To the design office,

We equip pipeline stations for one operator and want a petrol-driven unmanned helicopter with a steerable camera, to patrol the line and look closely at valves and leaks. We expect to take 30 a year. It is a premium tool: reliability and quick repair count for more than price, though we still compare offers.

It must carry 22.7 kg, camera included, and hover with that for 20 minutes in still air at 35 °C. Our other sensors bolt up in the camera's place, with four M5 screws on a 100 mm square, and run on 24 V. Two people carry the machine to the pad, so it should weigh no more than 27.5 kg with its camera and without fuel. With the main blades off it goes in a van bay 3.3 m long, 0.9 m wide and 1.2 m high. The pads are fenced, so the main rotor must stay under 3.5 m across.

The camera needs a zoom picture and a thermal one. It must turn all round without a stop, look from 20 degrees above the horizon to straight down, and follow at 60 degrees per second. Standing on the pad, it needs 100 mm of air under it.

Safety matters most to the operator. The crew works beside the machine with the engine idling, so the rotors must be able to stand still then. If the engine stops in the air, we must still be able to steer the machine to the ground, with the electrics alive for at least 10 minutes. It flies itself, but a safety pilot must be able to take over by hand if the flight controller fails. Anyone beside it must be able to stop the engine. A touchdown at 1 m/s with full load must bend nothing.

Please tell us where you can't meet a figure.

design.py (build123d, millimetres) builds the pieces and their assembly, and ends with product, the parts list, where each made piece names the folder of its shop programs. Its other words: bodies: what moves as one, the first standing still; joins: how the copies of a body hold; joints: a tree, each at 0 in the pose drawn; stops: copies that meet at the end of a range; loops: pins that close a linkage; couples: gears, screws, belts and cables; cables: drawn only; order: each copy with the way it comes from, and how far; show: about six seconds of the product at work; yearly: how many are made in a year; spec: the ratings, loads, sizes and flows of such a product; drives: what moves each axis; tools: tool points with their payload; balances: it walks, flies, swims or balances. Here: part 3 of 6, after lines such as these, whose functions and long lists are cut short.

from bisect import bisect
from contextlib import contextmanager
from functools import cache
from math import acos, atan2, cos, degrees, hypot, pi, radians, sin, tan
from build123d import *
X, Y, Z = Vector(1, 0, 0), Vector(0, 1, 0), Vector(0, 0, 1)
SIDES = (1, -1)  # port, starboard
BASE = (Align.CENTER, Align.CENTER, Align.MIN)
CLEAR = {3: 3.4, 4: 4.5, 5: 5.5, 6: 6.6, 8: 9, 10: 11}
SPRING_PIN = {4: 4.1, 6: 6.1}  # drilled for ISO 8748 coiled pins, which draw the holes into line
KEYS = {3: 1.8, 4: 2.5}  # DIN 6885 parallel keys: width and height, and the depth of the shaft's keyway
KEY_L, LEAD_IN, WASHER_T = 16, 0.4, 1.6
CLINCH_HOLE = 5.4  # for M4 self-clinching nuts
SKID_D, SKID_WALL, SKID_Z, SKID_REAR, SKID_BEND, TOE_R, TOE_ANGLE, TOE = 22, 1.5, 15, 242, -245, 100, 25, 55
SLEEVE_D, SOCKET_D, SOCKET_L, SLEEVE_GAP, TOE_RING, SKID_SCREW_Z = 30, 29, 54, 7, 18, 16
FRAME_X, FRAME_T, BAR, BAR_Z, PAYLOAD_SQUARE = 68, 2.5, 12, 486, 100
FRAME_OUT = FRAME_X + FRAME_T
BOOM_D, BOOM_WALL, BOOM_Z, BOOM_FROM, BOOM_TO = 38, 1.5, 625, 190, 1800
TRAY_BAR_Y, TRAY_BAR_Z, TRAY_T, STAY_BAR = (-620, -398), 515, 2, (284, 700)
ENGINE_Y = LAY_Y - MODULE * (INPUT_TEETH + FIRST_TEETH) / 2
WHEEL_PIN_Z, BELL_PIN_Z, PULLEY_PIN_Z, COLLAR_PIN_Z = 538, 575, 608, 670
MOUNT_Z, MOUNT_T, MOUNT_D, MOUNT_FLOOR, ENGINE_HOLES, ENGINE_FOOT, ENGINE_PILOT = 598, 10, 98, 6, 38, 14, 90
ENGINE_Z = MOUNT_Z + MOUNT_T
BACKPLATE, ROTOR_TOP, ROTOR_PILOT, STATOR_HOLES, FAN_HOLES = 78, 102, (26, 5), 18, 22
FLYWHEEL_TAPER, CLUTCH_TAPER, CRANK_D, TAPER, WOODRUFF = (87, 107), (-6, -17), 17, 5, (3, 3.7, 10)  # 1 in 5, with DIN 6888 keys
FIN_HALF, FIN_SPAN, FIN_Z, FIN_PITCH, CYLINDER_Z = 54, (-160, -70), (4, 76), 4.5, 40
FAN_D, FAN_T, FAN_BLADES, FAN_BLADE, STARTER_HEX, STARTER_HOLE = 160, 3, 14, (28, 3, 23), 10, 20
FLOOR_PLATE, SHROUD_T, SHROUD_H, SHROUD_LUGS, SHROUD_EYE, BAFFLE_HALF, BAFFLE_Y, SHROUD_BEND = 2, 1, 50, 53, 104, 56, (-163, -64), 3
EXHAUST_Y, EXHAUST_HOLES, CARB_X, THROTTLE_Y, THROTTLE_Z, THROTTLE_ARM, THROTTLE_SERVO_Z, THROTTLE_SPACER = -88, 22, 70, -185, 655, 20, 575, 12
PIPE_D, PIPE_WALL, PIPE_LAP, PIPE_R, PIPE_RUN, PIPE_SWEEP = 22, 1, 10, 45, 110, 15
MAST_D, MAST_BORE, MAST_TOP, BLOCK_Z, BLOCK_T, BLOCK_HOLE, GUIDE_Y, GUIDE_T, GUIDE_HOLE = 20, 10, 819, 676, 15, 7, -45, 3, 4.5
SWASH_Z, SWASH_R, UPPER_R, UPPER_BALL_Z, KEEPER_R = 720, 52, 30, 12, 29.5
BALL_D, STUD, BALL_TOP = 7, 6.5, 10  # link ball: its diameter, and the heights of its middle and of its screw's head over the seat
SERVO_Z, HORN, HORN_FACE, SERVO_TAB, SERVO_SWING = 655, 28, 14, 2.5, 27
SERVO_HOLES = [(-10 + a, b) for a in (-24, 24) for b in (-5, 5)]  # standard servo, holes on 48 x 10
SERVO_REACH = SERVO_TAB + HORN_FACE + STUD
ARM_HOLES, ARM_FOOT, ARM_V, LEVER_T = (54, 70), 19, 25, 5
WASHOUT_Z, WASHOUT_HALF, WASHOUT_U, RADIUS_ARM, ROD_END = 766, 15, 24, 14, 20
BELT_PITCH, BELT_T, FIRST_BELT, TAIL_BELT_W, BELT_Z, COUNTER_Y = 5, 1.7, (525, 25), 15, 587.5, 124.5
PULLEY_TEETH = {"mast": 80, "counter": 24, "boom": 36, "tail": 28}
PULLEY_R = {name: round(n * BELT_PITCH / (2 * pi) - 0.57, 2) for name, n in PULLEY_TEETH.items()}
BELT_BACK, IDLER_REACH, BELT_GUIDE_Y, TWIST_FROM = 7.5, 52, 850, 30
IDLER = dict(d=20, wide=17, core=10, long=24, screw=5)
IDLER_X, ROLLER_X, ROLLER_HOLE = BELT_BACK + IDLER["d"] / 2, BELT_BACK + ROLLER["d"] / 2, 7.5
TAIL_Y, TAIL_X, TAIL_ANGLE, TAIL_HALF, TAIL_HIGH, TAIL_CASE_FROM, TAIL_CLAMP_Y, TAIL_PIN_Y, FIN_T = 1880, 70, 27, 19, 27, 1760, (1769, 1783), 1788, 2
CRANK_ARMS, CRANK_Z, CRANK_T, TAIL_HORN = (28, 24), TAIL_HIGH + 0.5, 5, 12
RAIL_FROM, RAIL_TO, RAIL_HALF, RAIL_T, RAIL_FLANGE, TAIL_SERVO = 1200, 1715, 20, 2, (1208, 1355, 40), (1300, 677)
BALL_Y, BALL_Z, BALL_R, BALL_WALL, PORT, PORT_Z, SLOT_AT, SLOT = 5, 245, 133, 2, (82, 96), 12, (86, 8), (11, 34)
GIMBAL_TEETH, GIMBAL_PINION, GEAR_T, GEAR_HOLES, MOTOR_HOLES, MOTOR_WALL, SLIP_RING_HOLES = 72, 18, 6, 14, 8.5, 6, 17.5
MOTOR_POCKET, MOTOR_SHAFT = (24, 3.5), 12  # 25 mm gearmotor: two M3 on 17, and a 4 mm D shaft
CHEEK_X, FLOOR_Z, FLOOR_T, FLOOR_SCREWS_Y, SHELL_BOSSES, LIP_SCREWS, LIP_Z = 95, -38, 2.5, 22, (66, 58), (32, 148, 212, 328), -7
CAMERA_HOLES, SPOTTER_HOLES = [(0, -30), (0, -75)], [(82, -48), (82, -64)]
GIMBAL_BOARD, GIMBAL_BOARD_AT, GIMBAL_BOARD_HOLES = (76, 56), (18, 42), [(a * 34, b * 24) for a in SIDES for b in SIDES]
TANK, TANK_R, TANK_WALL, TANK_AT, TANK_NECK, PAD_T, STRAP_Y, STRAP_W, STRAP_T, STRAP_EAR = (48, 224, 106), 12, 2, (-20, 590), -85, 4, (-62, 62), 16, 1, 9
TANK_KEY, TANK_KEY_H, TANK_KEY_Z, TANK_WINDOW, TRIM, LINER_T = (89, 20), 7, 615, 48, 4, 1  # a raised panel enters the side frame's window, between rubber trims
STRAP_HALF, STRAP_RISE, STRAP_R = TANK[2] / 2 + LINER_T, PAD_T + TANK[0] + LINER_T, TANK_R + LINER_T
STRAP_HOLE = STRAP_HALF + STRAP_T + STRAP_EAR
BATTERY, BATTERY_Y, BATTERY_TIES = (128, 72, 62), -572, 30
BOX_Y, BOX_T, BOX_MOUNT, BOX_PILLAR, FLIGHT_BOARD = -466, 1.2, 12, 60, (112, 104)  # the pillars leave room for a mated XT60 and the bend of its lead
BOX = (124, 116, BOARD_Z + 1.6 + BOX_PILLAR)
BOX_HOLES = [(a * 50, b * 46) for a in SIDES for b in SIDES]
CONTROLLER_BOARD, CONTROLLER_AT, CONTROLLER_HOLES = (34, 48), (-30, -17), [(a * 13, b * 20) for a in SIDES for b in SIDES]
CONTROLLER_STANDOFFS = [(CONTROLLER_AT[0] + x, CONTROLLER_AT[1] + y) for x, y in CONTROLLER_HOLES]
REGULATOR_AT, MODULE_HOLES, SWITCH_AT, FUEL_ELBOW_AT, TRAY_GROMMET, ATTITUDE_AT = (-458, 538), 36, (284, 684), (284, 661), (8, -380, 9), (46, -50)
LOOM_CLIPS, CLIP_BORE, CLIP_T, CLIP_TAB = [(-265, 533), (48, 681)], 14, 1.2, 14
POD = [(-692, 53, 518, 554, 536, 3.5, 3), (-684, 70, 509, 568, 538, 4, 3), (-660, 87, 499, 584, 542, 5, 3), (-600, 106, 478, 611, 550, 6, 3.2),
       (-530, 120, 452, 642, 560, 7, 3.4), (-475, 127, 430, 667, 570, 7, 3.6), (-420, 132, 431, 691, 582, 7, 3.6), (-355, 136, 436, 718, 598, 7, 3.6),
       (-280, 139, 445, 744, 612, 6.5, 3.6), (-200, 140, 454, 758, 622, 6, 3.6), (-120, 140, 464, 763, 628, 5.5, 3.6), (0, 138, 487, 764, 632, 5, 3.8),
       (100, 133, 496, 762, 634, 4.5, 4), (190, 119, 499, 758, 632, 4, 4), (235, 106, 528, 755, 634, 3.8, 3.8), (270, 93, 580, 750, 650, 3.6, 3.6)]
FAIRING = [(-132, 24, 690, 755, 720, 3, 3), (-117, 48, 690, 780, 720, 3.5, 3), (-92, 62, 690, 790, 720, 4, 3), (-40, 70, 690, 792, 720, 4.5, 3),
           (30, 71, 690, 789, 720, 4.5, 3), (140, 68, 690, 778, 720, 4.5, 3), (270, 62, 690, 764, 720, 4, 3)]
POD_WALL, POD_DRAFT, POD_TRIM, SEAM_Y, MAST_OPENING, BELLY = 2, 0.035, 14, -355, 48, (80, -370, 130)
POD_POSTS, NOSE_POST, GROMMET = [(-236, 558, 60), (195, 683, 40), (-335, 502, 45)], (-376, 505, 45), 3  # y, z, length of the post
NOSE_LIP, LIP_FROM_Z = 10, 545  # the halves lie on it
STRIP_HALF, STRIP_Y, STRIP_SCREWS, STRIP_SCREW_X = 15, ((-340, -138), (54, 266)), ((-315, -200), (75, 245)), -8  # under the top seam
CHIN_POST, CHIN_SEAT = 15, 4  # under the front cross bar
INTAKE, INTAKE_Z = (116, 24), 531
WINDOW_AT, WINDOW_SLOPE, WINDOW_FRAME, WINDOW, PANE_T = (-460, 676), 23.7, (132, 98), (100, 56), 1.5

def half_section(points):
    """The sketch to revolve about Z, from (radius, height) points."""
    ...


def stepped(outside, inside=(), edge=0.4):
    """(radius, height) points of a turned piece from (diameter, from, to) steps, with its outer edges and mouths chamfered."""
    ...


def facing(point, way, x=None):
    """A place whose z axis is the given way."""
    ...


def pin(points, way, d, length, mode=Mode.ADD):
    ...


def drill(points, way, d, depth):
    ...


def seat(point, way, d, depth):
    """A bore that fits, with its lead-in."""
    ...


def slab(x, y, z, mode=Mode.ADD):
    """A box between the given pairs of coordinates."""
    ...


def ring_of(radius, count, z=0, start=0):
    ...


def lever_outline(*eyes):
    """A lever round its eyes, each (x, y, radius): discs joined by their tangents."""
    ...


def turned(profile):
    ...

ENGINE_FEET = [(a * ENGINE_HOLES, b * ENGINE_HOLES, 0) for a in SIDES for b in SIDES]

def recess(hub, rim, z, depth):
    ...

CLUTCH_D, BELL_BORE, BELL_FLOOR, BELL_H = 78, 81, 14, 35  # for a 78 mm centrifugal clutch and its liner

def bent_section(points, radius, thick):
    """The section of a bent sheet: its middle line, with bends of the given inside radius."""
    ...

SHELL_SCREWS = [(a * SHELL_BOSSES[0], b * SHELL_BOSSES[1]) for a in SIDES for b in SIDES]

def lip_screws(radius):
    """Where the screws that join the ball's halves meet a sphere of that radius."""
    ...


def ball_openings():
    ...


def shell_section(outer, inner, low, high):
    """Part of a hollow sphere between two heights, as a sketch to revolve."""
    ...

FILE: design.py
def make_ball_top():
    """Its lip enters the lower half."""
    lip = BALL_R - BALL_WALL - 0.3
    with BuildPart() as top:
        revolve(shell_section(BALL_R, BALL_R - BALL_WALL, 0, BALL_R) + shell_section(lip, lip - 2, -13, 6) + shell_section(BALL_R - 1, lip - 1, 0, 6), Axis.Z)
        for p in lip_screws(lip - 1):
            pin([p], -p, 9, 7)
            drill([p * 1.02], -p, 2.3, 12)
        slab((-BALL_R, BALL_R), (-11, 11), (-20, 0), Mode.SUBTRACT)
        ball_openings()
    return top.part


def make_ball_bottom():
    with BuildPart() as bottom:
        revolve(shell_section(BALL_R, BALL_R - BALL_WALL, -BALL_R, 0), Axis.Z)
        with BuildPart() as bosses:
            pin([(*p, FLOOR_Z - FLOOR_T) for p in SHELL_SCREWS], -Z, 10, BALL_R)
            Sphere(BALL_R - 1, mode=Mode.INTERSECT)
        drill([(*p, FLOOR_Z - FLOOR_T) for p in SHELL_SCREWS], -Z, 2.3, 12)
        for p in lip_screws(BALL_R + 1):
            drill([p], -p, 3.3, 5)
        ball_openings()
    return bottom.part


def board(size, holes):
    with BuildPart() as bare:
        with BuildSketch():
            Rectangle(*size)
            with Locations(*holes):
                Circle(1.6, mode=Mode.SUBTRACT)
        extrude(amount=1.6)
    return bare.part


def make_gimbal_board():
    return board(GIMBAL_BOARD, GIMBAL_BOARD_HOLES)


# ---------------------------------------------------------------- tanks and avionics

NECK_D, NECK_H, NECK_BORE = 26, 10, 18


def tank_body(wall):
    with BuildPart() as body:
        Box(*(s - 2 * wall for s in TANK))
        fillet(body.edges(), TANK_R - wall)
        pin([(0, TANK_NECK, 0)], Z, NECK_D - 2 * wall, TANK[2] / 2 + NECK_H - wall)
        with BuildPart():
            with Locations((0, -TANK_AT[0], TANK_KEY_Z - TANK_AT[1])):
                key = Box(TANK[0] + 2 * (TANK_KEY_H - wall), *(s - 2 * wall for s in TANK_KEY))
            fillet(key.edges(), 1.5 + TANK_WALL - wall)
        roots = [w for f in body.faces().filter_by(GeomType.PLANE) for w in f.inner_wires()]
        fillet([e for w in roots for e in w.edges()], 1 + wall)
    return body.part


def make_tank():
    """One litre; a pair straddles the mast, so that the fuel doesn't move the centre of gravity."""
    with BuildPart() as tank:
        add(tank_body(0))
        add(tank_body(TANK_WALL), mode=Mode.SUBTRACT)
        drill([(0, TANK_NECK, TANK[2] / 2)], Z, NECK_BORE, NECK_H)
    return tank.part


def make_tank_pad():
    """Drawn free: the strap squeezes it by a fifth."""
    with BuildPart() as pad:
        Box(20, TANK[2] - 2 * TANK_R, PAD_T + 1, align=BASE)
    return pad.part


STRAP_END, STRAP_BEND = STRAP_HOLE + 7, 1.5


def make_tank_strap():
    """A hat whose feet lie on the side frame, z = 0."""
    t, x = STRAP_T / 2, STRAP_HALF + STRAP_T / 2
    with BuildPart() as strap:
        with BuildSketch(Plane.XZ):
            with BuildLine() as line:
                Polyline((-STRAP_END, t), (-x, t), (-x, STRAP_RISE + t), (x, STRAP_RISE + t), (x, t), (STRAP_END, t))
                corners = line.vertices().filter_by(lambda v: abs(v.X) < STRAP_END - 1).group_by(Axis.Y)
                fillet(corners[0], STRAP_BEND + t)
                fillet(corners[1], STRAP_R + t)
            trace(line_width=STRAP_T)
        extrude(amount=STRAP_W / 2, both=True)
        drill([(s * STRAP_HOLE, 0, 0) for s in SIDES], Z, CLEAR[4], STRAP_T)
    return strap.part


def make_strap_liner():
    """Rubber tape inside the strap. Drawn free: the tank squeezes it by a fifth."""
    thick = LINER_T + 0.25
    x, z = STRAP_HALF - thick / 2, STRAP_RISE - thick / 2
    with BuildPart() as liner:
        extrude(Plane.XZ * bent_section([(-x, PAD_T + TANK_R), (-x, z), (x, z), (x, PAD_T + TANK_R)], STRAP_R - thick, thick), STRAP_W / 2, dir=Y, both=True)
    return liner.part


def make_edge_trim():
    """Sits on the edge x = 0 of a side frame's window. Drawn free: the tank's panel squeezes its crown, and has room to swell."""
    with BuildPart() as trim:
        slab((-TRIM, 3.5), (-TANK_KEY[1] / 2, TANK_KEY[1] / 2), (-FRAME_T / 2 - 1.5, FRAME_T / 2 + 1.5))
        slab((0, 5), (-TANK_KEY[1], TANK_KEY[1]), (-FRAME_T / 2, FRAME_T / 2), Mode.SUBTRACT)
    return trim.part


TRAY_SCREWS = [(s * PAYLOAD_SQUARE / 2, y) for s in SIDES for y in TRAY_BAR_Y]


def make_nose_tray():
    with BuildPart() as tray:
        with BuildSketch():
            with Locations((0, sum(TRAY_BAR_Y) / 2)):
                RectangleRounded(2 * FRAME_X - 8, TRAY_BAR_Y[1] - TRAY_BAR_Y[0] + 16, 8)
            with Locations((TRAY_GROMMET[0], TRAY_GROMMET[1] - 8)):
                SlotCenterToCenter(16, 20, rotation=90)
            with Locations((0, BOX_Y)):
                RectangleRounded(80, 80, 10, mode=Mode.SUBTRACT)
            with Locations(*[(s * BATTERY_TIES, BATTERY_Y + t * (BATTERY[1] / 2 + 1)) for s in SIDES for t in SIDES]):
                Rectangle(14, 3, mode=Mode.SUBTRACT)
        extrude(amount=TRAY_T)
        drill([(*p, 0) for p in TRAY_SCREWS], Z, CLEAR[5], TRAY_T)
        drill([(x, BOX_Y + y, 0) for x, y in BOX_HOLES], Z, CLEAR[3], TRAY_T)
        drill([(*TRAY_GROMMET[:2], 0)], Z, TRAY_GROMMET[2], TRAY_T)
    return tray.part


def make_battery_pad():
    with BuildPart() as pad:
        Box(BATTERY[0], BATTERY[1], PAD_T, align=BASE)
    return pad.part


BOX_BEND = 1.5


def channel(width, length, height):
    """A U of sheet, open toward +Z."""
    x = (width - BOX_T) / 2
    extrude(Plane.XZ * bent_section([(-x, height), (-x, BOX_T / 2), (x, BOX_T / 2), (x, height)], BOX_BEND, BOX_T), length / 2, dir=Y, both=True)


def make_box_base():
    with BuildPart() as base:
        channel(BOX[0], BOX[1] - 6, BOX[2] - 0.3)
        drill([(*p, 0) for p in BOX_HOLES], Z, CLEAR[3], BOX_T)
    return base.part


BOX_PORTS, PORT_D, PORT_DROP = (-32, 0, 32), 20, 16


def make_box_lid():
    """Drawn upside down and across; the harness leaves by grommets in its rear wall, the battery's lead by one in front."""
    with BuildPart() as lid:
        channel(BOX[1], BOX[0], BOX[2])
        drill([(y, x, 0) for x, y in BOX_HOLES], Z, CLEAR[3], BOX_T)
        drill([(0, y, PORT_DROP) for y in BOX_PORTS], X, PORT_D, BOX[1])
        drill([(0, 0, PORT_DROP)], -X, PORT_D, BOX[1])
    return lid.part


def make_flight_board():
    return board(FLIGHT_BOARD, BOX_HOLES + CONTROLLER_STANDOFFS)


def make_controller_board():
    """Stands on the flight board, and plugs into it by a pin header that isn't drawn"""
    return board(CONTROLLER_BOARD, CONTROLLER_HOLES)


# ---------------------------------------------------------------- pod

def row_at(rows, y):
    """The sizes at y, on curves that pass through the rows and never overshoot them."""
    rates = [[(v - u) / (b[0] - a[0]) for u, v in zip(a, b)] for a, b in zip(rows, rows[1:])]
    slopes = [rates[0], *([2 * p * q / (p + q) if p * q > 0 else 0 for p, q in zip(a, b)] for a, b in zip(rates, rates[1:])), rates[-1]]
    k = min(max(bisect([r[0] for r in rows], y) - 1, 0), len(rows) - 2)
    h = rows[k + 1][0] - rows[k][0]
    t = (y - rows[k][0]) / h
    if not 0 <= t <= 1:
        return [a + p * (t - (t > 1)) * h for a, p in zip(rows[k + (t > 1)], slopes[k + (t > 1)])]
    return [(1 + 2 * t) * (1 - t) ** 2 * a + t * (1 - t) ** 2 * h * p + t * t * (3 - 2 * t) * b + t * t * (t - 1) * h * q for a, b, p, q in zip(rows[k], rows[k + 1], slopes[k], slopes[k + 1])]


def skin_point(row, turn):
    """A point of the port half's outline, from the top (turn 0) to the bottom (pi)."""
    y, half, bottom, top, waist, above, below = row
    s, c = sin(turn), cos(turn)
    high, n = (top - waist, above) if c > 0 else (waist - bottom, below)
    k = (abs(s) ** n + abs(c) ** n) ** (-1 / n)
    return Vector(half * s * k, y, waist + (high - POD_DRAFT * half * s * k) * c * k)


def outline_points(rows, y, inset, count=32):
    here, ahead, behind = (row_at(rows, y + d) for d in (0, 1, -1))
    points = []
    for k in range(count + 1):
        turn = pi * k / count
        normal = (skin_point(here, turn + 0.001) - skin_point(here, turn - 0.001)).cross(skin_point(ahead, turn) - skin_point(behind, turn)).normalized()
        flat = Vector(normal.X if 0 < k < count else 0, 0, normal.Z)
        point = skin_point(here, turn) - flat * (inset / flat.length ** 2)
        points.append(Vector(point.X if 0 < k < count else 0, y, point.Z))
    return points


def hull(rows, start, end, inset=0, whole=False, past=0, count=28):
    """The body of the rows between two stations, less inset all round: its port half, carried past the middle if asked, or the whole."""
    fine = [start + (end - start) * k / 400 for k in range(401)]
    sizes = [row_at(rows, y) for y in fine]
    run = [0]
    for a, b in zip(sizes, sizes[1:]):
        run.append(run[-1] + hypot(b[0] - a[0], 1.5 * max(abs(v - u) for u, v in zip(a[1:4], b[1:4]))))
    sections = []
    for k in range(count):
        i = min(bisect(run, s := run[-1] * k / (count - 1)) - 1, 399)
        points = outline_points(rows, fine[i] + (fine[i + 1] - fine[i]) * (s - run[i]) / (run[i + 1] - run[i]), inset)
        steps = list(range(len(points)))
        edges = [Edge.make_spline(points, parameters=steps)]
        if whole:
            edges.append(Edge.make_spline([Vector(-p.X, p.Y, p.Z) for p in points[::-1]], parameters=steps))
        else:
            back = [points[-1], *([points[-1] + Vector(-past, 0, -past * POD_DRAFT), points[0] + Vector(-past, 0, past * POD_DRAFT)] if past else []), points[0]]
            edges += [Edge.make_line(a, b) for a, b in zip(back, back[1:])]
        sections.append(Wire(edges))
    return Solid.make_loft(sections)


def dimple(y, z, length, inset, side=1):
    """A flat seat for a pod screw, sunk into the skin."""
    floor = FRAME_OUT + length + GROMMET + POD_WALL - inset
    return facing((side * floor, y, z), X * side) * Solid.make_cone(7 + 0.3 * inset, 31 + 0.3 * inset, 16)


def pod_form(inset, past=0):
    """The port half of the pod behind the seam, solid, and a little longer than it is trimmed."""
    with BuildPart() as form:
        add(hull(POD, SEAM_Y - POD_TRIM, POD[-1][0] + POD_TRIM, inset, past=past, count=36))
        add(hull(FAIRING, FAIRING[0][0] + inset, POD[-1][0] + POD_TRIM, inset, past=past, count=36))
        for post in POD_POSTS:
            add(dimple(*post, inset), mode=Mode.SUBTRACT)
    return form.part


@cache
def make_pod_port():
    with BuildPart() as side:
        add(pod_form(0))
        slab((0.2, 200), (SEAM_Y + 0.3, POD[-1][0]), (400, 900), Mode.INTERSECT)
        add(pod_form(POD_WALL, past=2), mode=Mode.SUBTRACT)
        drill([(0, 0, SWASH_Z)], Z, 2 * MAST_OPENING, 100)
        drill([(0, ENGINE_Y, SWASH_Z)], Z, STARTER_HOLE, 100)
        with BuildSketch(Plane.XY.offset(400)):
            with Locations((0, BELLY[1])):
                RectangleRounded(2 * BELLY[0], BELLY[2] - BELLY[1], 10, align=(Align.CENTER, Align.MIN))
        extrude(amount=130, mode=Mode.SUBTRACT)
        drill([(FRAME_OUT, y, z) for y, z, _ in POD_POSTS], X, CLEAR[4], 100)
    return side.part


def seam_point(y, x=0):
    """A point on top of the pod, near its middle, and the way out of the skin there."""
    top = lambda y: max(row_at(rows, y)[3] for rows in (POD, FAIRING) if y > rows[0][0])
    return Vector(x, y, top(y) - POD_DRAFT * abs(x)), Vector(2 * POD_DRAFT * ((x > 0) - (x < 0)), top(y - 1) - top(y + 1), 2).normalized()


def make_pod_starboard():
    with BuildPart() as side:
        add(mirror(make_pod_port(), Plane.YZ, mode=Mode.PRIVATE))
        for y in sum(STRIP_SCREWS, ()):
            p, out = seam_point(y, STRIP_SCREW_X)
            drill([p + out], -out, 3.3, 3 * POD_WALL)
    return side.part


def seam_strip(k):
    """Lies under the top seam: bonded to the port half, and screwed to the starboard one."""
    start, end = STRIP_Y[k]
    line = [seam_point(start + (end - start) * n / 12) for n in range(13)]
    faces = [[(q.Y, q.Z) for p, out in line for q in [p - out * (POD_WALL + under)]] for under in (0.2, 3)]
    with BuildSketch() as section:
        with BuildLine():
            for points in faces:
                Spline(*points)
            for end in (0, -1):
                Line(faces[0][end], faces[1][end])
        make_face()
    with BuildPart() as strip:
        for s in SIDES:
            extrude(Plane.YZ * section.sketch, STRIP_HALF, dir=Vector(s, 0, -POD_DRAFT))
        for y in STRIP_SCREWS[k]:
            p, out = seam_point(y, STRIP_SCREW_X)
            pin([p - out * (POD_WALL + 1)], -out, 8, 8)
            drill([p], -out, 2.3, 20)
        drill([(0, ENGINE_Y, SWASH_Z)], Z, STARTER_HOLE, 100)
    return strip.part


def make_front_strip():
    return seam_strip(0)


def make_rear_strip():
    return seam_strip(1)


WINDOW_PLANE = Plane((0, *WINDOW_AT), x_dir=X, z_dir=(0, -sin(radians(WINDOW_SLOPE)), cos(radians(WINDOW_SLOPE))))


CHIN = Vector(0, TRAY_BAR_Y[0], TRAY_BAR_Z - BAR / 2 - CHIN_POST)


def make_nose():
    """With the intake and the window's frame."""
    front = POD[0][0]
    with BuildPart() as nose:
        add(hull(POD, front, SEAM_Y, whole=True))
        add(hull(POD, front + POD_WALL, SEAM_Y + 2, POD_WALL, whole=True), mode=Mode.SUBTRACT)
        with BuildPart() as lip:
            add(hull(POD, SEAM_Y - NOSE_LIP, SEAM_Y + NOSE_LIP, POD_WALL + 0.5, whole=True, count=4))
            add(hull(POD, SEAM_Y - NOSE_LIP - 1, SEAM_Y - 2, 1, whole=True, count=4))
            add(hull(POD, SEAM_Y - NOSE_LIP - 2, SEAM_Y + NOSE_LIP + 1, 2 * POD_WALL + 0.5, whole=True, count=4), mode=Mode.SUBTRACT)
            slab((-200, 200), (front, 0), (0, LIP_FROM_Z), Mode.SUBTRACT)
        with BuildPart() as seats:
            for s in SIDES:
                add(dimple(*NOSE_POST, POD_WALL, s))
            add(hull(POD, SEAM_Y - 60, SEAM_Y, 1, whole=True, count=6), mode=Mode.INTERSECT)
        for s in SIDES:
            add(dimple(*NOSE_POST, 0, s), mode=Mode.SUBTRACT)
        drill([(-200, *NOSE_POST[:2])], X, CLEAR[4], 400)
        with BuildPart() as boss:
            pin([CHIN], -Z, 18, 20)
            add(hull(POD, CHIN.Y - 15, CHIN.Y + 15, 1, whole=True, count=6), mode=Mode.INTERSECT)
        drill([CHIN], -Z, 6, 20)
        drill([CHIN - Z * CHIN_SEAT], -Z, 11, 20)
        with BuildSketch(WINDOW_PLANE):
            RectangleRounded(*WINDOW_FRAME, 5)
        extrude(amount=-7)
        for size, depth in ((WINDOW, 20), ([s + 10.6 for s in WINDOW], PANE_T)):
            with BuildSketch(WINDOW_PLANE):
                RectangleRounded(*size, 5)
            extrude(amount=-depth, mode=Mode.SUBTRACT)
        with BuildSketch(Plane.XZ.offset(-front + 1)):
            with Locations((0, INTAKE_Z)):
                SlotOverall(*INTAKE)
        extrude(amount=-30, mode=Mode.SUBTRACT)
    return nose.part


SCREEN_Y, SCREEN_T = POD[0][0] + POD_WALL, 3


def make_intake_screen():
    """Filter foam behind the intake."""
    with BuildPart() as screen:
        with BuildSketch(Plane.XZ.offset(-SCREEN_Y)):
            with Locations((0, INTAKE_Z)):
                SlotOverall(INTAKE[0] + 1, INTAKE[1] + 1)
        extrude(amount=-SCREEN_T)
    return screen.part


def make_pane():
    with BuildPart() as pane:
        with BuildSketch():
            RectangleRounded(*(s + 10 for s in WINDOW), 5)
        extrude(amount=-PANE_T)
    return pane.part


# ---------------------------------------------------------------- bought parts

def hexagon(across, z, height, mode=Mode.ADD):
    with BuildSketch(Plane.XY.offset(z)) as six:
        RegularPolygon(across / 2, 6, major_radius=False)
    extrude(six.sketch, height, mode=mode)


def shank(d, length):
    return [(0, -length), (0.38 * d, -length), (d / 2, 0.12 * d - length), (d / 2, 0)]


def make_cap_screw(d, length):
    head, key = {3: (5.5, 2.5), 4: (7, 3), 5: (8.5, 4), 6: (10, 5), 8: (13, 6), 10: (16, 8)}[d]
    with BuildPart() as screw:
        revolve(half_section(shank(d, length) + [(head / 2, 0), (head / 2, 0.9 * d), (0.45 * head, d), (0, d)]), Axis.Z)
        hexagon(key, 0.45 * d, d, Mode.SUBTRACT)
    return screw.part


def make_button_screw(d, length):
    head, key = {3: (5.7, 2), 4: (7.6, 2.5), 5: (9.5, 3), 6: (10.5, 4)}[d]
    with BuildPart() as screw:
        revolve(half_section(shank(d, length) + [(head / 2, 0), (head / 2, 0.08 * d), (0.45 * head, 0.22 * d), (0.21 * head, 0.55 * d), (0, 0.55 * d)]), Axis.Z)
        hexagon(key, 0.2 * d, d, Mode.SUBTRACT)
    return screw.part


def make_set_screw(d, length):
    with BuildPart() as screw:
        revolve(half_section(shank(d, length) + [(0, 0)]), Axis.Z)
        hexagon(d / 2, -0.48 * d, d, Mode.SUBTRACT)
    return screw.part


def make_tapping_screw():
    return turned([(0, -9.5), (0.3, -9.5), (1.45, -7.2), (1.45, 0), (2.75, 0), (2.75, 1.4), (1.8, 2.4), (0, 2.4)])


def make_shoulder_screw(d, length):
    """The shoulder's face is z = 0, the thread one size under it."""
    with BuildPart() as screw:
        revolve(half_section(shank(d - 1, 4.5) + [(d / 2 - 0.02, 0), (d / 2 - 0.02, length + 0.1), (d / 2 + 1.5, length + 0.1), (d / 2 + 1.5, length + 3), (0, length + 3)]), Axis.Z)
        hexagon(2.5, length + 1, 3, Mode.SUBTRACT)
    return screw.part


FITTED = {8: (6, 11, 13, 5.5, 4), 10: (8, 13, 16, 7, 5)}  # ISO 7379: thread, its length, head, its height, key


def make_fitted_bolt(d, length):
    """Its ground shank spans the joint, and only the nut's end is threaded."""
    size, long, head, high, key = FITTED[d]
    with BuildPart() as bolt:
        revolve(half_section([(r, z - length) for r, z in shank(size, long)] + [(d / 2 - 0.02, -length), (d / 2 - 0.02, 0), (head / 2, 0), (head / 2, high), (0, high)]), Axis.Z)
        hexagon(key, high / 2, high, Mode.SUBTRACT)
    return bolt.part


def make_lock_nut(d):
    across, high, total = {3: (5.5, 2.4, 4), 4: (7, 3.2, 5), 5: (8, 4.7, 6.2), 6: (10, 5.2, 7), 8: (13, 6.8, 9.2), 10: (16, 8.4, 11.4)}[d]
    with BuildPart() as nut:
        hexagon(across, 0, high)
        with Locations((0, 0, high)):
            Cone(0.47 * across, 0.4 * across, total - high, align=BASE)
        drill([(0, 0, 0)], Z, d, total)
    return nut.part


def make_thin_nut(d):
    across, high = {6: (10, 3), 10: (16, 5)}[d]
    with BuildPart() as nut:
        hexagon(across, 0, high)
        drill([(0, 0, 0)], Z, d, high)
    return nut.part


def make_clinch_nut():
    return turned(stepped([(CLINCH_HOLE, -0.9, 0), (7.9, 0, 2)], [(4, -0.9, 2)], 0))


def make_ring(bore, d, width, edge=0):
    return turned(stepped([(d, 0, width)], [(bore, 0, width)], edge))


def make_dowel(d, length):
    return turned(stepped([(d, 0, length)], edge=d / 10))


def make_spring_pin(d, length):
    """Drawn as driven in."""
    return make_ring(0.4 * d, SPRING_PIN[d] + 0.06, length, d / 10)


def make_key(size):
    """Lies in the keyway whose floor is z = 0."""
    with BuildPart() as key:
        with BuildSketch():
            SlotOverall(KEY_L, size)
        extrude(amount=size)
    return key.part


def make_woodruff_key():
    """Its flat top is x = 0; it lies along Z."""
    thick, high, d = WOODRUFF
    with BuildPart() as key:
        pin([(d / 2 - high, -thick / 2, 0)], Y, d, thick)
        slab((0, d), (-d, d), (-d, d), Mode.SUBTRACT)
    return key.part


def make_spacer(d, across, length, stud=0):
    """Hexagon spacer, tapped at both ends or with a stud below."""
    with BuildPart() as spacer:
        hexagon(across, 0, length)
        drill([(0, 0, length)], -Z, d, length - stud)
        if stud:
            pin([(0, 0, 0)], -Z, d, stud)
    return spacer.part


def make_bearing_ring(bore, d, width, outer):
    race, a, b = round(bore + 0.32 * (d - bore), 1), round(0.35 * width, 1), round(0.65 * width, 1)
    if outer:
        return turned(stepped([(d, 0, width)], [(race + 0.4, 0, a), (race + 0.84, a, b), (race + 0.4, b, width)], 0.3))
    return turned(stepped([(race, 0, a + 0.02), (race + 0.8, a + 0.02, b - 0.02), (race, b - 0.02, width)], [(bore, 0, width)], 0.3))


def make_hose(length):
    return make_ring(SKID_D, SLEEVE_D, length)


def make_circlip(bore, d, thick):
    with BuildPart() as clip:
        add(make_ring(bore, d, thick))
        slab((0, d), (-1.5, 1.5), (0, thick), Mode.SUBTRACT)
    return clip.part


def make_thrust_washer(bore, d, height, outer, under=0):
    """A thrust ball bearing in two: the housing washer with the balls, and the shaft washer."""
    if outer:
        return make_ring(bore + 0.4, d, 0.7 * height)
    return turned([(bore / 2, 0.7 * height), ((d - under) / 2, 0.7 * height), ((d - under) / 2, height), (bore / 2, height)])


def make_swash_ball(outer):
    """GE20 spherical plain bearing, about its centre."""
    with BuildPart() as ring:
        if outer:
            Cylinder(17.5, 12)
            Sphere(14.53, mode=Mode.SUBTRACT)
        else:
            Sphere(14.5)
            Cylinder(15, 16, mode=Mode.INTERSECT)
            Cylinder(MAST_D / 2, 16, mode=Mode.SUBTRACT)
    return ring.part


def make_ball_stud():
    with BuildPart() as stud:
        revolve(half_section(shank(3, 4) + [(1.5, STUD), (0, STUD)]), Axis.Z)
        hexagon(4.5, 0, 1.2)
        with Locations((0, 0, STUD)):
            Sphere(BALL_D / 2)
    return stud.part


def make_link_ball():
    """Captive in a link's eye; an M3 screw through it holds its foot on the lever."""
    with BuildPart() as ball:
        revolve(half_section([(0, 0), (2.75, 0), (2.75, 1), (2, 3), (2, BALL_TOP), (0, BALL_TOP)]), Axis.Z)
        with Locations((0, 0, STUD)):
            Sphere(BALL_D / 2)
        drill([(0, 0, 0)], Z, 3.05, BALL_TOP)
    return ball.part


def eye(z, way):
    pin([Vector(0, 0, z) - way * 1.5], way, 11, 3)
    with Locations(facing((0, 0, z), way)):
        Sphere(BALL_D / 2 + 0.03, mode=Mode.SUBTRACT)


def make_ball_link(length, twisted=False, rod=3):
    """Two moulded ends, screwed onto a rod along Z to set its length; the eyes lie along X, or the upper one along Y."""
    end = min(18, length / 2 - 1)
    with BuildPart() as link:
        pin([(0, 0, 6)], Z, rod, length - 12)
        pin([(0, 0, 4.6), (0, 0, length - end)], Z, rod + 2.5, end - 4.6)
        eye(0, X)
        eye(length, Y if twisted else X)
    return link.part


def make_rod_end():
    with BuildPart() as end:
        pin([(0, 0, 4.6)], Z, 5.5, ROD_END - 4.6)
        pin([(0, 0, ROD_END)], Z, 3, 6)
        eye(0, X)
    return end.part


def make_servo():
    """Standard size. The output runs along Z; z = 0 is the face of the tabs that bears on the work."""
    with BuildPart() as servo:
        with BuildSketch(Plane.XY.offset(-26.5)):
            with Locations((-10, 0)):
                RectangleRounded(40, 20, 2)
        extrude(amount=36)
        slab((-37.5, 17.5), (-9.5, 9.5), (0, SERVO_TAB))
        pin([(0, 0, 9.5)], Z, 13, 2)
        drill([(*p, 0) for p in SERVO_HOLES], Z, CLEAR[3], SERVO_TAB)
        drill([(0, 0, 4)], Z, 6.05, 8)
    return servo.part


HORN_HOLES, HORN_TOP = (TAIL_HORN, THROTTLE_ARM, HORN), SERVO_TAB + HORN_FACE

def serration(d, mode):
    """The 25 teeth between a servo's output and its horn."""
    with BuildSketch(Plane.XY.offset(HORN_TOP - 4.5)) as teeth:
        Polygon(*(p[:2] for pair in zip(ring_of(d / 2, 25), ring_of(d / 2 - 0.3, 25, start=7.2)) for p in pair), align=None)
    extrude(teeth.sketch, 3, mode=mode)


def make_servo_output():
    with BuildPart() as output:
        pin([(0, 0, 4)], Z, 6, HORN_TOP - 8.5)
        serration(5.9, Mode.ADD)
        drill([(0, 0, HORN_TOP)], -Z, 3, 8)
    return output.part


def make_servo_horn():
    with BuildPart() as horn:
        extrude(Pos(0, 0, HORN_TOP - 4.5) * lever_outline((0, 0, 6), (HORN, 0, 3.5)), 4.5, dir=Z)
        serration(5.92, Mode.SUBTRACT)
        drill([(x, 0, 0) for x in HORN_HOLES], Z, 3, HORN_TOP)
        drill([(0, 0, 0)], Z, 3.2, HORN_TOP)
    return horn.part


EXHAUST_SCREWS = [(s * EXHAUST_HOLES, EXHAUST_Y, -4) for s in SIDES]
CARB = Vector(CARB_X, THROTTLE_Y - ENGINE_Y, THROTTLE_Z - ENGINE_Z)
THROTTLE_FACE = FRAME_OUT + THROTTLE_SPACER + SERVO_REACH - STUD


def make_engine():
    """Shaft down, cylinder forward, carburettor to port."""
    with BuildPart() as engine:
        slab((-48, 48), (-48, 48), (0, ENGINE_FOOT))
        pin([(0, 0, -3)], Z, ENGINE_PILOT, 3)
        pin([(0, 0, 0)], Z, 94, BACKPLATE)
        pin(ring_of(SHROUD_LUGS, 4, BACKPLATE - 8), Z, 16, 8)
        pin([(0, 0, CYLINDER_Z)], -Y, 62, -FIN_SPAN[0])
        with Locations((0, sum(FIN_SPAN) / 2, FIN_Z[0])):
            with GridLocations(0, FIN_PITCH, 1, round((FIN_SPAN[1] - FIN_SPAN[0]) / FIN_PITCH) + 1):
                Box(2 * FIN_HALF, 1.5, FIN_Z[1] - FIN_Z[0], align=BASE)
        pin([(0, FIN_SPAN[0], CYLINDER_Z)], -Y, 18, 34)
        slab((-30, 30), (EXHAUST_Y - 14, EXHAUST_Y + 14), (-4, 20))
        slab((CARB_X - 12, CARB_X + 12), (CARB.Y - 22, CARB.Y + 18), (CARB.Z - 18, CARB.Z + 18))
        pin([(30, CARB.Y + 22, CARB.Z)], X, 26, CARB_X - 20)
        pin([(CARB_X, CARB.Y - 22, CARB.Z)], -Y, 20, 16)
        pin([(CARB_X + 10, CARB.Y - 38, CARB.Z)], -Y, 42, 36)
        drill([(0, 0, -3)], Z, CRANK_D + 0.1, BACKPLATE + 3)
        drill([(0, 0, 26)], Z, 70, 24)
        slab((24, 50), (-9, -34), (BACKPLATE - 9, BACKPLATE), Mode.SUBTRACT)
        drill([CARB + X * 12], -X, 5.05, 20)
        drill([(0, EXHAUST_Y, -4)], Z, 22, 20)
        drill(ENGINE_FEET, Z, CLEAR[6], ENGINE_FOOT)
        drill(EXHAUST_SCREWS, Z, 5, 13)
        drill(ring_of(STATOR_HOLES, 3, BACKPLATE), -Z, 4, 12)
        drill(ring_of(SHROUD_LUGS, 4, BACKPLATE), -Z, 4, 8)
    return engine.part


def taper_r(taper, z):
    return (CRANK_D - abs(z - taper[0]) / TAPER) / 2


def key_place(taper):
    z = sum(taper) / 2 + (0.5 if taper[0] > taper[1] else 0)
    return Pos(taper_r(taper, z) + 1.2, 0, z)


def taper_bore(taper):
    """A hub's cone, and the keyway through it."""
    revolve(half_section([(0, taper[0]), *((taper_r(taper, z), z) for z in taper), (0, taper[1])]), Axis.Z, mode=Mode.SUBTRACT)
    slab((0, key_place(taper).position.X + 0.2), (-WOODRUFF[0] / 2, WOODRUFF[0] / 2), taper, Mode.SUBTRACT)


CRANK_ENDS = CLUTCH_TAPER[1] - 6, FLYWHEEL_TAPER[1] + 13


def make_crankshaft():
    """Each end has a cone with a key, and an M10 thread."""
    low, high = CLUTCH_TAPER[1] + 0.5, FLYWHEEL_TAPER[1] - 0.5
    with BuildPart() as crank:
        revolve(half_section(stepped([(10, CRANK_ENDS[0], low), (2 * taper_r(CLUTCH_TAPER, low), low, low), (CRANK_D, CLUTCH_TAPER[0], 26.2), (68, 26.2, 49.8),
                                      (CRANK_D, 49.8, FLYWHEEL_TAPER[0]), (2 * taper_r(FLYWHEEL_TAPER, high), high, high), (10, high, CRANK_ENDS[1])], edge=0)), Axis.Z)
        with Locations(*map(key_place, (CLUTCH_TAPER, FLYWHEEL_TAPER))):
            add(make_woodruff_key(), mode=Mode.SUBTRACT)
    return crank.part


def make_throttle_lever():
    """Z is the butterfly's shaft; z = 0 is the face that takes the ball."""
    with BuildPart() as part:
        extrude(lever_outline((0, 0, 5), (THROTTLE_ARM, 0, 3.5)), 4, dir=-Z)
        pin([(0, 0, 0)], -Z, 5, THROTTLE_FACE - CARB_X + 8)
        drill([(THROTTLE_ARM, 0, 0)], -Z, 3, 4)
    return part.part


def make_clutch():
    """Drawn as in flight, with its shoes flung out and pressing into the lining. At idle their springs hold them 0.5 off it."""
    with BuildPart() as clutch:
        pin([(0, 0, -22)], Z, CLUTCH_D + 0.08, 16)
        for s in SIDES:
            slab((-2, 2), (s * 14, s * 40), (-22, -6), Mode.SUBTRACT)
        drill([(0, 0, CLUTCH_TAPER[1])], -Z, 44, 5)
        taper_bore(CLUTCH_TAPER)
    return clutch.part


def make_stator():
    with BuildPart() as stator:
        pin([(0, 0, 0)], Z, 48, 11)
        with PolarLocations(28, 12):
            with Locations((0, 0, 3)):
                Box(18, 9, 13, align=BASE)
            with Locations((1.5, 0, 1)):  # the windings
                Box(11, 12, 17, align=BASE)
        drill([(0, 0, 0)], Z, ROTOR_PILOT[0] + 2, 20)
        drill([(0, 0, 11)], Z, 46, 10)
        drill(ring_of(STATOR_HOLES, 3), Z, CLEAR[4], 20)
    return stator.part


def make_alternator_rotor():
    """The flywheel, in the engine's coordinates."""
    with BuildPart() as rotor:
        revolve(half_section(stepped([(92, ROTOR_TOP - 21, ROTOR_TOP)], [(76, ROTOR_TOP - 21, ROTOR_TOP - 5), (ROTOR_PILOT[0] - 4, ROTOR_TOP - 5, ROTOR_TOP)])), Axis.Z)
        pin([(0, 0, FLYWHEEL_TAPER[0])], Z, ROTOR_PILOT[0], ROTOR_TOP + ROTOR_PILOT[1] - FLYWHEEL_TAPER[0])
        taper_bore(FLYWHEEL_TAPER)
        drill(ring_of(FAN_HOLES, 3, ROTOR_TOP), -Z, 5, 5)
    return rotor.part


MUFFLER_AXIS, EXHAUST_X, OUTLET_L = (-148, -50), -38, 104


def make_muffler():
    """In the engine's coordinates: a can under the cylinder, whose outlet points down."""
    y, z = MUFFLER_AXIS
    with BuildPart() as muffler:
        slab((-30, 30), (EXHAUST_Y - 14, EXHAUST_Y + 14), (-9, -4))
        for wall, mode in ((0, Mode.ADD), (1, Mode.SUBTRACT)):
            pin([(wall - 60, y, z)], X, 72 - 2 * wall, 120 - 2 * wall, mode)
            pin([(0, EXHAUST_Y, -4)], -Z, 24 - 2 * wall, 10 - wall - z, mode)
            pin([(0, EXHAUST_Y, z)], -Y, 21 - 2 * wall, EXHAUST_Y - y, mode)
            pin([(EXHAUST_X, y, z)], -Z, PIPE_D - 2 * PIPE_WALL - 0.2 - 2 * wall, OUTLET_L, mode)
        drill(EXHAUST_SCREWS, -Z, CLEAR[5], 5)
    return muffler.part


def make_plug(d, length, across, head):
    with BuildPart() as plug:
        pin([(0, 0, 0)], -Z, d, length)
        hexagon(across, 0, head)
    return plug.part


def pulley_teeth(name, face):
    """The rim of a 5GT pulley."""
    with BuildSketch() as rim:
        Circle(PULLEY_R[name])
        with PolarLocations(PULLEY_R[name] - 0.3, PULLEY_TEETH[name], 180 / PULLEY_TEETH[name]):
            Circle(1.65, mode=Mode.SUBTRACT)
    extrude(rim.sketch, face / 2, both=True)


def make_mast_pulley():
    """z = 0 is the middle of the belt."""
    face = FIRST_BELT[1] + 2
    with BuildPart() as pulley:
        pulley_teeth("mast", face)
        for z in (2, -2 - face):
            recess(32, 2 * PULLEY_R["mast"] - 9, z, face)
        drill(ring_of(37, 6, -2), Z, 30, 4)
        pin([(0, 0, 0)], Z, 32, PULLEY_PIN_Z - BELT_Z + 6)
        seat((0, 0, -face / 2), Z, MAST_D, 2 * face)
        drill([(0, -20, PULLEY_PIN_Z - BELT_Z)], Y, SPRING_PIN[4], 40)
    return pulley.part


def key_top(bore, key):
    return bore / 2 - KEYS[key] + key


def make_pulley(name, belt, bore, key):
    """Flanged, with a set screw over its key; z = 0 is the middle of the belt."""
    half = belt / 2 + 2
    with BuildPart() as pulley:
        pulley_teeth(name, belt + 2)
        pin([(0, 0, -half), (0, 0, half - 1)], Z, 2 * PULLEY_R[name] + 5, 1)
        for s in SIDES:
            seat((0, 0, s * half), Z * -s, bore, half)
        slab((0, key_top(bore, key) + 0.2), (-key / 2, key / 2), (-half, half), Mode.SUBTRACT)
        drill([(0, 0, 0)], X, 4, 2 * PULLEY_R[name])
        drill(ring_of(0.6 * PULLEY_R[name], 4, -half, 45), Z, round(0.42 * PULLEY_R[name]), 2 * half)
    return pulley.part


def make_roller(r, outer):
    """A smooth roller on ball bearings, about its middle: the core that its screw or pin holds, or the shell that turns."""
    if outer:
        return turned(stepped([(r["d"], -r["wide"] / 2, r["wide"] / 2)], [(r["core"] + 0.04, -r["wide"] / 2, -1), (r["core"] + 0.84, -1, 1), (r["core"] + 0.04, 1, r["wide"] / 2)], 0.3))
    return turned(stepped([(r["core"], -r["long"] / 2, -0.98), (r["core"] + 0.8, -0.98, 0.98), (r["core"], 0.98, r["long"] / 2)], [(r["screw"] + 0.05, -r["long"] / 2, r["long"] / 2)], 0))


def make_first_belt():
    """Its teeth aren't drawn"""
    with BuildPart() as belt:
        for t, mode in ((BELT_T, Mode.ADD), (0, Mode.SUBTRACT)):
            extrude(lever_outline((0, 0, PULLEY_R["mast"] + t), (0, COUNTER_Y, PULLEY_R["counter"] + t)), FIRST_BELT[1] / 2, dir=Z, both=True, mode=mode)
    return belt.part


STRAND = BELT_BACK - BELT_T / 2


def belt_loop(name, run):
    """The tail belt round a pulley at the origin and between its idlers, and straight on to y = run."""
    big, small, idler = PULLEY_R[name] + BELT_T / 2, (IDLER["d"] + BELT_T) / 2, Vector(IDLER_X, IDLER_REACH)
    lean = atan2(idler.Y, idler.X) - acos((big + small) / idler.length)
    out = Vector(cos(lean), sin(lean))
    with BuildSketch() as loop:
        with BuildLine():
            ThreePointArc((-big * out.X, big * out.Y), (0, -big), out * big)
            half = [Line(out * big, idler - out * small), RadiusArc(idler - out * small, (STRAND, idler.Y), small), Line((STRAND, idler.Y), (STRAND, run))]
            mirror(half, Plane.YZ)
        trace(line_width=BELT_T)
    return loop.sketch


def make_tail_belt():
    """From the countershaft at the origin along Y; it takes its quarter twist behind the guide. Its teeth aren't drawn"""
    span, start, run = TAIL_Y - COUNTER_Y, BELT_GUIDE_Y + TWIST_FROM - COUNTER_Y, IDLER_REACH + TWIST_FROM
    turns = [(start + (span - run - start) * k / 6, radians(-15 * k)) for k in range(7)]
    with BuildSketch() as band:
        Rectangle(BELT_T, TAIL_BELT_W)
    with BuildPart() as belt:
        extrude(belt_loop("boom", start), TAIL_BELT_W / 2, dir=Z, both=True)
        for s in SIDES:
            loft([Plane((s * STRAND * cos(a), y, s * STRAND * sin(a)), x_dir=(cos(a), 0, sin(a)), z_dir=Y) * band.sketch for y, a in turns], ruled=True)
        extrude(Plane((0, span, 0), x_dir=Z, z_dir=X) * belt_loop("tail", run), TAIL_BELT_W / 2, dir=X, both=True)
    return belt.part


def make_unit(*size, holes=(), d=4.5, foot=0):
    """A boxed unit on z = 0, with a flange if it is screwed down."""
    with BuildPart() as unit:
        with BuildSketch():
            RectangleRounded(*size[:2], min(size[:2]) / 8)
        extrude(amount=size[2])
        if foot:
            extrude(lever_outline(*((*p, 7) for p in holes)), foot, dir=Z)
        if holes:
            drill([(*p, 0) for p in holes], Z, d, foot or 7)
    return unit.part


def make_gps_aerial():
    return turned([(0, 0), (22, 0), (22, 20), (18, 27), (8, 31), (0, 31)])


def make_whip_aerial():
    return turned(stepped([(6, -RAIL_T - 4, 0), (10, 0, 14), (4, 14, 46)], edge=0))


def make_toggle_switch():
    with BuildPart() as switch:
        slab((-6.5, 6.5), (-4, 4), (-13, -FRAME_T))
        slab((-5, 5), (-0.4, 0.4), (-18, -13))
        pin([(0, 0, -3)], Z, 6, 8)
        pin([(0, 0, 5)], Z, 3, 9.7)
    return switch.part


def make_strap_tie(width, high, band):
    """Round the battery and through the tray."""
    with BuildPart() as tie:
        Box(band, width + 2, high + 2)
        Box(band, width, high, mode=Mode.SUBTRACT)
    return tie.part


HARNESS_D = 6
HARNESS_RISE = BOOM_D / 2 + HARNESS_D / 2


def make_cable_tie():
    """Round the boom and the harness on top of it."""
    with BuildPart() as tie:
        for t, mode in ((1, Mode.ADD), (0, Mode.SUBTRACT)):
            extrude(lever_outline((0, 0, BOOM_D / 2 + t), (0, HARNESS_RISE, HARNESS_D / 2 + 0.2 + t)), 2.5, dir=Z, both=True, mode=mode)
    return tie.part


def nipples(count, z=0):
    return ring_of(5, count, z, 90)


def make_tank_stopper(count):
    """Drawn free: the neck squeezes it by a tenth. The clunk hoses inside the tank aren't drawn"""
    with BuildPart() as stopper:
        revolve(half_section(stepped([(NECK_BORE + 2, -8, 0), (NECK_D, 0, 4)])), Axis.Z)
        pin(nipples(count, 4), Z, 4, 8)
        drill(nipples(count, -8), Z, 2.5, 20)
    return stopper.part


ELBOW_STUB, ELBOW_BARB = 12, (14, 0, 6)


def make_fuel_elbow():
    """Its threaded stub passes out through the side frame, whose inner face is z = 0; the barb points along X."""
    with BuildPart() as elbow:
        hexagon(10, 0, 10)
        pin([(0, 0, 0)], -Z, 6, ELBOW_STUB)
        pin([ELBOW_BARB], -X, 4, ELBOW_BARB[0])
        drill([ELBOW_BARB], -X, 2.5, ELBOW_BARB[0])
        drill([(0, 0, -ELBOW_STUB)], Z, 3, ELBOW_STUB + 8)
    return elbow.part


def make_fill_cap():
    return turned([(0, 0), (3, 0), (3, -6), (5, -6), (5, 2), (4, 3), (0, 3)])


def make_vent_valve():
    """Screws on in the cap's stead; its ball shuts it when the helicopter lies over."""
    return turned(stepped([(10, -6, 12)], [(6, -6, 0), (2, 0, 12)]))


def make_blanking_plug():
    return turned(stepped([(STARTER_HOLE + 0.4, -6, 0), (STARTER_HOLE + 6, 0, 1.5)]))


def make_loom_clip():
    """A cushioned P-clip: its screw is on Z, its loop toward X."""
    outside = CLIP_BORE / 2 + CLIP_T
    with BuildPart() as clip:
        slab((-5, CLIP_TAB), (-6, 6), (0, 2 * CLIP_T))
        pin([(CLIP_TAB, -6, outside + 0.1)], Y, 2 * outside, 12)
        drill([(CLIP_TAB, -6, outside + 0.1)], Y, CLIP_BORE, 12)
        drill([(0, 0, 0)], Z, CLEAR[4], 2 * CLIP_T)
    return clip.part


def make_cable_bush():
    return turned(stepped([(8.9, -5, 0), (11, 0, 1)], [(7, -5, 1)], 0.3))


def make_isolator(thread, d, high, stud):
    """Rubber bobbin: a stud on top, a tapped hole below."""
    with BuildPart() as bobbin:
        revolve(half_section([(0, 0), (d / 2, 0), (d / 2, 2), (0.4 * d, high / 2), (d / 2, high - 2), (d / 2, high), (0, high)]), Axis.Z)
        pin([(0, 0, high)], Z, thread, stud)
        drill([(0, 0, 0)], Z, thread, 2 * thread)
    return bobbin.part


def make_grommet(hole, wall):
    return turned(stepped([(hole + 4, -1.5, 0), (hole, 0, wall), (hole + 4, wall, wall + 1.5)], [(hole - 3, -1.5, wall + 1.5)], 0))


def make_gearmotor():
    """25 mm gearmotor with its encoder; z = 0 is its face."""
    with BuildPart() as motor:
        revolve(half_section(stepped([(7, -2.5, 0), (25, 0, 23), (24.4, 23, 54), (22, 54, 63)])), Axis.Z)
        drill([(0, 0, -2.5)], Z, 4.04, 10.5)
        drill([(0, s * MOTOR_HOLES, 0) for s in SIDES], Z, 3, 6)
    return motor.part


def make_gearmotor_shaft():
    with BuildPart() as shaft:
        pin([(0, 0, 8)], -Z, 4, 8 + MOTOR_SHAFT)
        slab((1.5, 3), (-3, 3), (-MOTOR_SHAFT, -3), Mode.SUBTRACT)
    return shaft.part


def make_slip_ring():
    with BuildPart() as body:
        revolve(half_section([(3.95, 0), (22, 0), (22, 2.4), (11, 2.4), (11, 21), (0, 21), (0, 10), (3.95, 10)]), Axis.Z)
        drill(ring_of(SLIP_RING_HOLES, 3, 0, 60), Z, CLEAR[3], 2.4)
    return body.part


def make_slip_ring_rotor():
    return make_ring(6, 7.8, 20)


CAMERA_FRONT, LENS_Z = -116, -6


def make_zoom_camera():
    """In the ball's coordinates."""
    with BuildPart() as camera:
        slab((-26, 26), (-84, 8), (FLOOR_Z, FLOOR_Z + 62))
        revolve(Plane((0, 0, LENS_Z), x_dir=X, z_dir=-Y) * half_section([(0, 84), (28, 84), (28, 96), (33, 102), (33, -CAMERA_FRONT), (30, -CAMERA_FRONT), (28, 110), (0, 113)]), Axis((0, 0, LENS_Z), Y))
        drill([(*p, FLOOR_Z) for p in CAMERA_HOLES], Z, 3, 7)
    return camera.part


def make_spotter_camera():
    """The second camera, on its foot behind the slot."""
    x = SPOTTER_HOLES[0][0]
    with BuildPart() as camera:
        slab((x - 4, x + 4), (-68, -44), (FLOOR_Z, SLOT_AT[1]))
        slab((x - 12, x + 10), (-78, -46), (SLOT_AT[1] - 11, SLOT_AT[1] + 11))
        pin([(SLOT_AT[0], -78, SLOT_AT[1])], -Y, 10, 8)
        drill([(*p, FLOOR_Z) for p in SPOTTER_HOLES], Z, 3, 7)
    return camera.part


# ---------------------------------------------------------------- where each copy goes, in the order of assembly

PLACES, BODIES, JOINS, JOINTS, LOOPS, STEPS = {}, {"frame": []}, [], [], [], [[]]
HOME = Location()


def point(place, *p):
    return (place * Pos(*p)).position


def way_of(place, way=Z):
    return point(place, *way) - place.position


def numbers(v):
    return [round(n, 5) for n in v]


def copy_of(piece, place, body="frame", joined=(), how="press"):
    PLACES.setdefault(piece, []).append(place)
    name = f"{piece}-{len(PLACES[piece])}"
    BODIES.setdefault(body, []).append(name)
    JOINS.extend([name, other, how] for other in ([joined] if isinstance(joined, str) else joined))
    return name


def step(names, way, travel=None, **more):
    straight = {} if {"in_place", "path", "along"} & set(more) else {"from": numbers(way), "travel": travel or 60}
    STEPS[-1].append({"put": names, **straight, **more})


def put(piece, place, body="frame", joined=(), how="press", way=None, travel=None, **more):
    """One copy, which comes along its own z axis unless another way is given."""
    name = copy_of(piece, place, body, joined, how)
    step([name], way_of(place) if way is None else way, travel, **more)
    return name


def screws(piece, points, way, body="frame", on=HOME):
    """Fasteners that go in side by side; way points from the work to the head."""
    names = [copy_of(piece, on * facing(p, way), body) for p in points]
    length = piece.rpartition("x")[2]
    step(names, way_of(on, way), int(length) + 2 if length.isdigit() else 15)
    return names


def bearing(name, place, inner, outer, seat=(), shaft=(), way=None, how="press"):
    """Both rings, each on its body, pressed into the seat or onto the shaft."""
    rings = copy_of(f"Bearing {name} inner", place, inner, shaft, how), copy_of(f"Bearing {name} outer", place, outer, seat, how)
    step(list(rings), way_of(place) if way is None else way)
    return rings


@contextmanager
def aside(name, way, travel=None, **more):
    """What is put inside is built on the bench, and then fitted as one."""
    STEPS.append([])
    yield
    steps = STEPS.pop()
    STEPS[-1].append({"group": name, "steps": steps})
    step(["@" + name], way, travel or 250, **more)


def joint(name, kind, on, place, way=Z, moves=None, **more):
    JOINTS.append({"name": name, "type": kind, "on": on, "moves": moves or name, "at": numbers(place.position), "axis": numbers(way_of(place, way)), **more})


def ball_at(seat):
    return point(seat, 0, 0, STUD)


def ball_screw(seat, body):
    screws("Button screw M3x14", [(0, 0, BALL_TOP)], Z, body, seat)


LINKS = {}


def link(name, piece, on, start, to, end, way=None, both=True):
    """A ball link from the seat start, on one body, to the seat end, on another; its second screw may have to wait."""
    along, first, second = ball_at(end) - ball_at(start), way_of(start), way_of(end)
    place = facing(ball_at(start), along, first - along * (first.dot(along) / along.dot(along)))
    LINKS[piece] = round(along.length, 2)
    parts = [copy_of(piece, place, name), copy_of("Link ball", start, on), copy_of("Link ball", end, to)]
    step(parts, way or (first + second).normalized(), 8)
    ball_screw(start, on)
    if both:
        ball_screw(end, to)
    joint(name, "ball", on, place)
    LOOPS.append({"between": [name, to], "type": "ball", "at": numbers(ball_at(end)), "axis": numbers(along.normalized())})


def servo(name, place, swing, hole=HORN, turn=0, sense=1, sheet=FRAME_T):
    """A servo with its screws and horn, and nuts if it sits in a sheet; gives the seat of its link."""
    horn = place * Rot(0, 0, turn)
    SERVOS[name] = [copy_of("Servo", place), copy_of("Servo output", horn, name)]
    step(SERVOS[name], way_of(place), 30)
    screws("Cap screw M3x10", [(*p, SERVO_TAB) for p in SERVO_HOLES], Z, on=place)
    if sheet:
        screws("Lock nut M3", [(*p, -sheet) for p in SERVO_HOLES], -Z, on=place)
    put("Servo horn", horn, name, travel=6)
    screws("Button screw M3x6", [(0, 0, HORN_TOP)], Z, name, horn)
    joint(name, "hinge", "frame", place, Z * sense, range=swing)
    return horn * Pos(hole, 0, HORN_TOP)


def swash_servo(s, place):
    """A positive turn raises its side of the swashplate."""
    name = SWASH_SERVOS[s]
    link(f"{name} link", "Servo link", name, servo(name, place, [-SERVO_SWING, SERVO_SWING], sense=s or 1, sheet=FRAME_T if s else 0), "lower ring", LOWER_SEATS[s], way_of(place), both=False)


def pivot(name, piece, on, place):
    """A lever on its bush and shoulder screw; place is on the face that the screw seats on."""
    lever_at = place * Pos(0, 0, 0.5)
    with aside(name, way_of(place)):
        put("Bush", place, name, put(piece, lever_at, name))
    put("Shoulder screw 4x6", place, on)
    joint(name, "hinge", on, place)
    return lever_at * Pos(0, 0, LEVER_T)
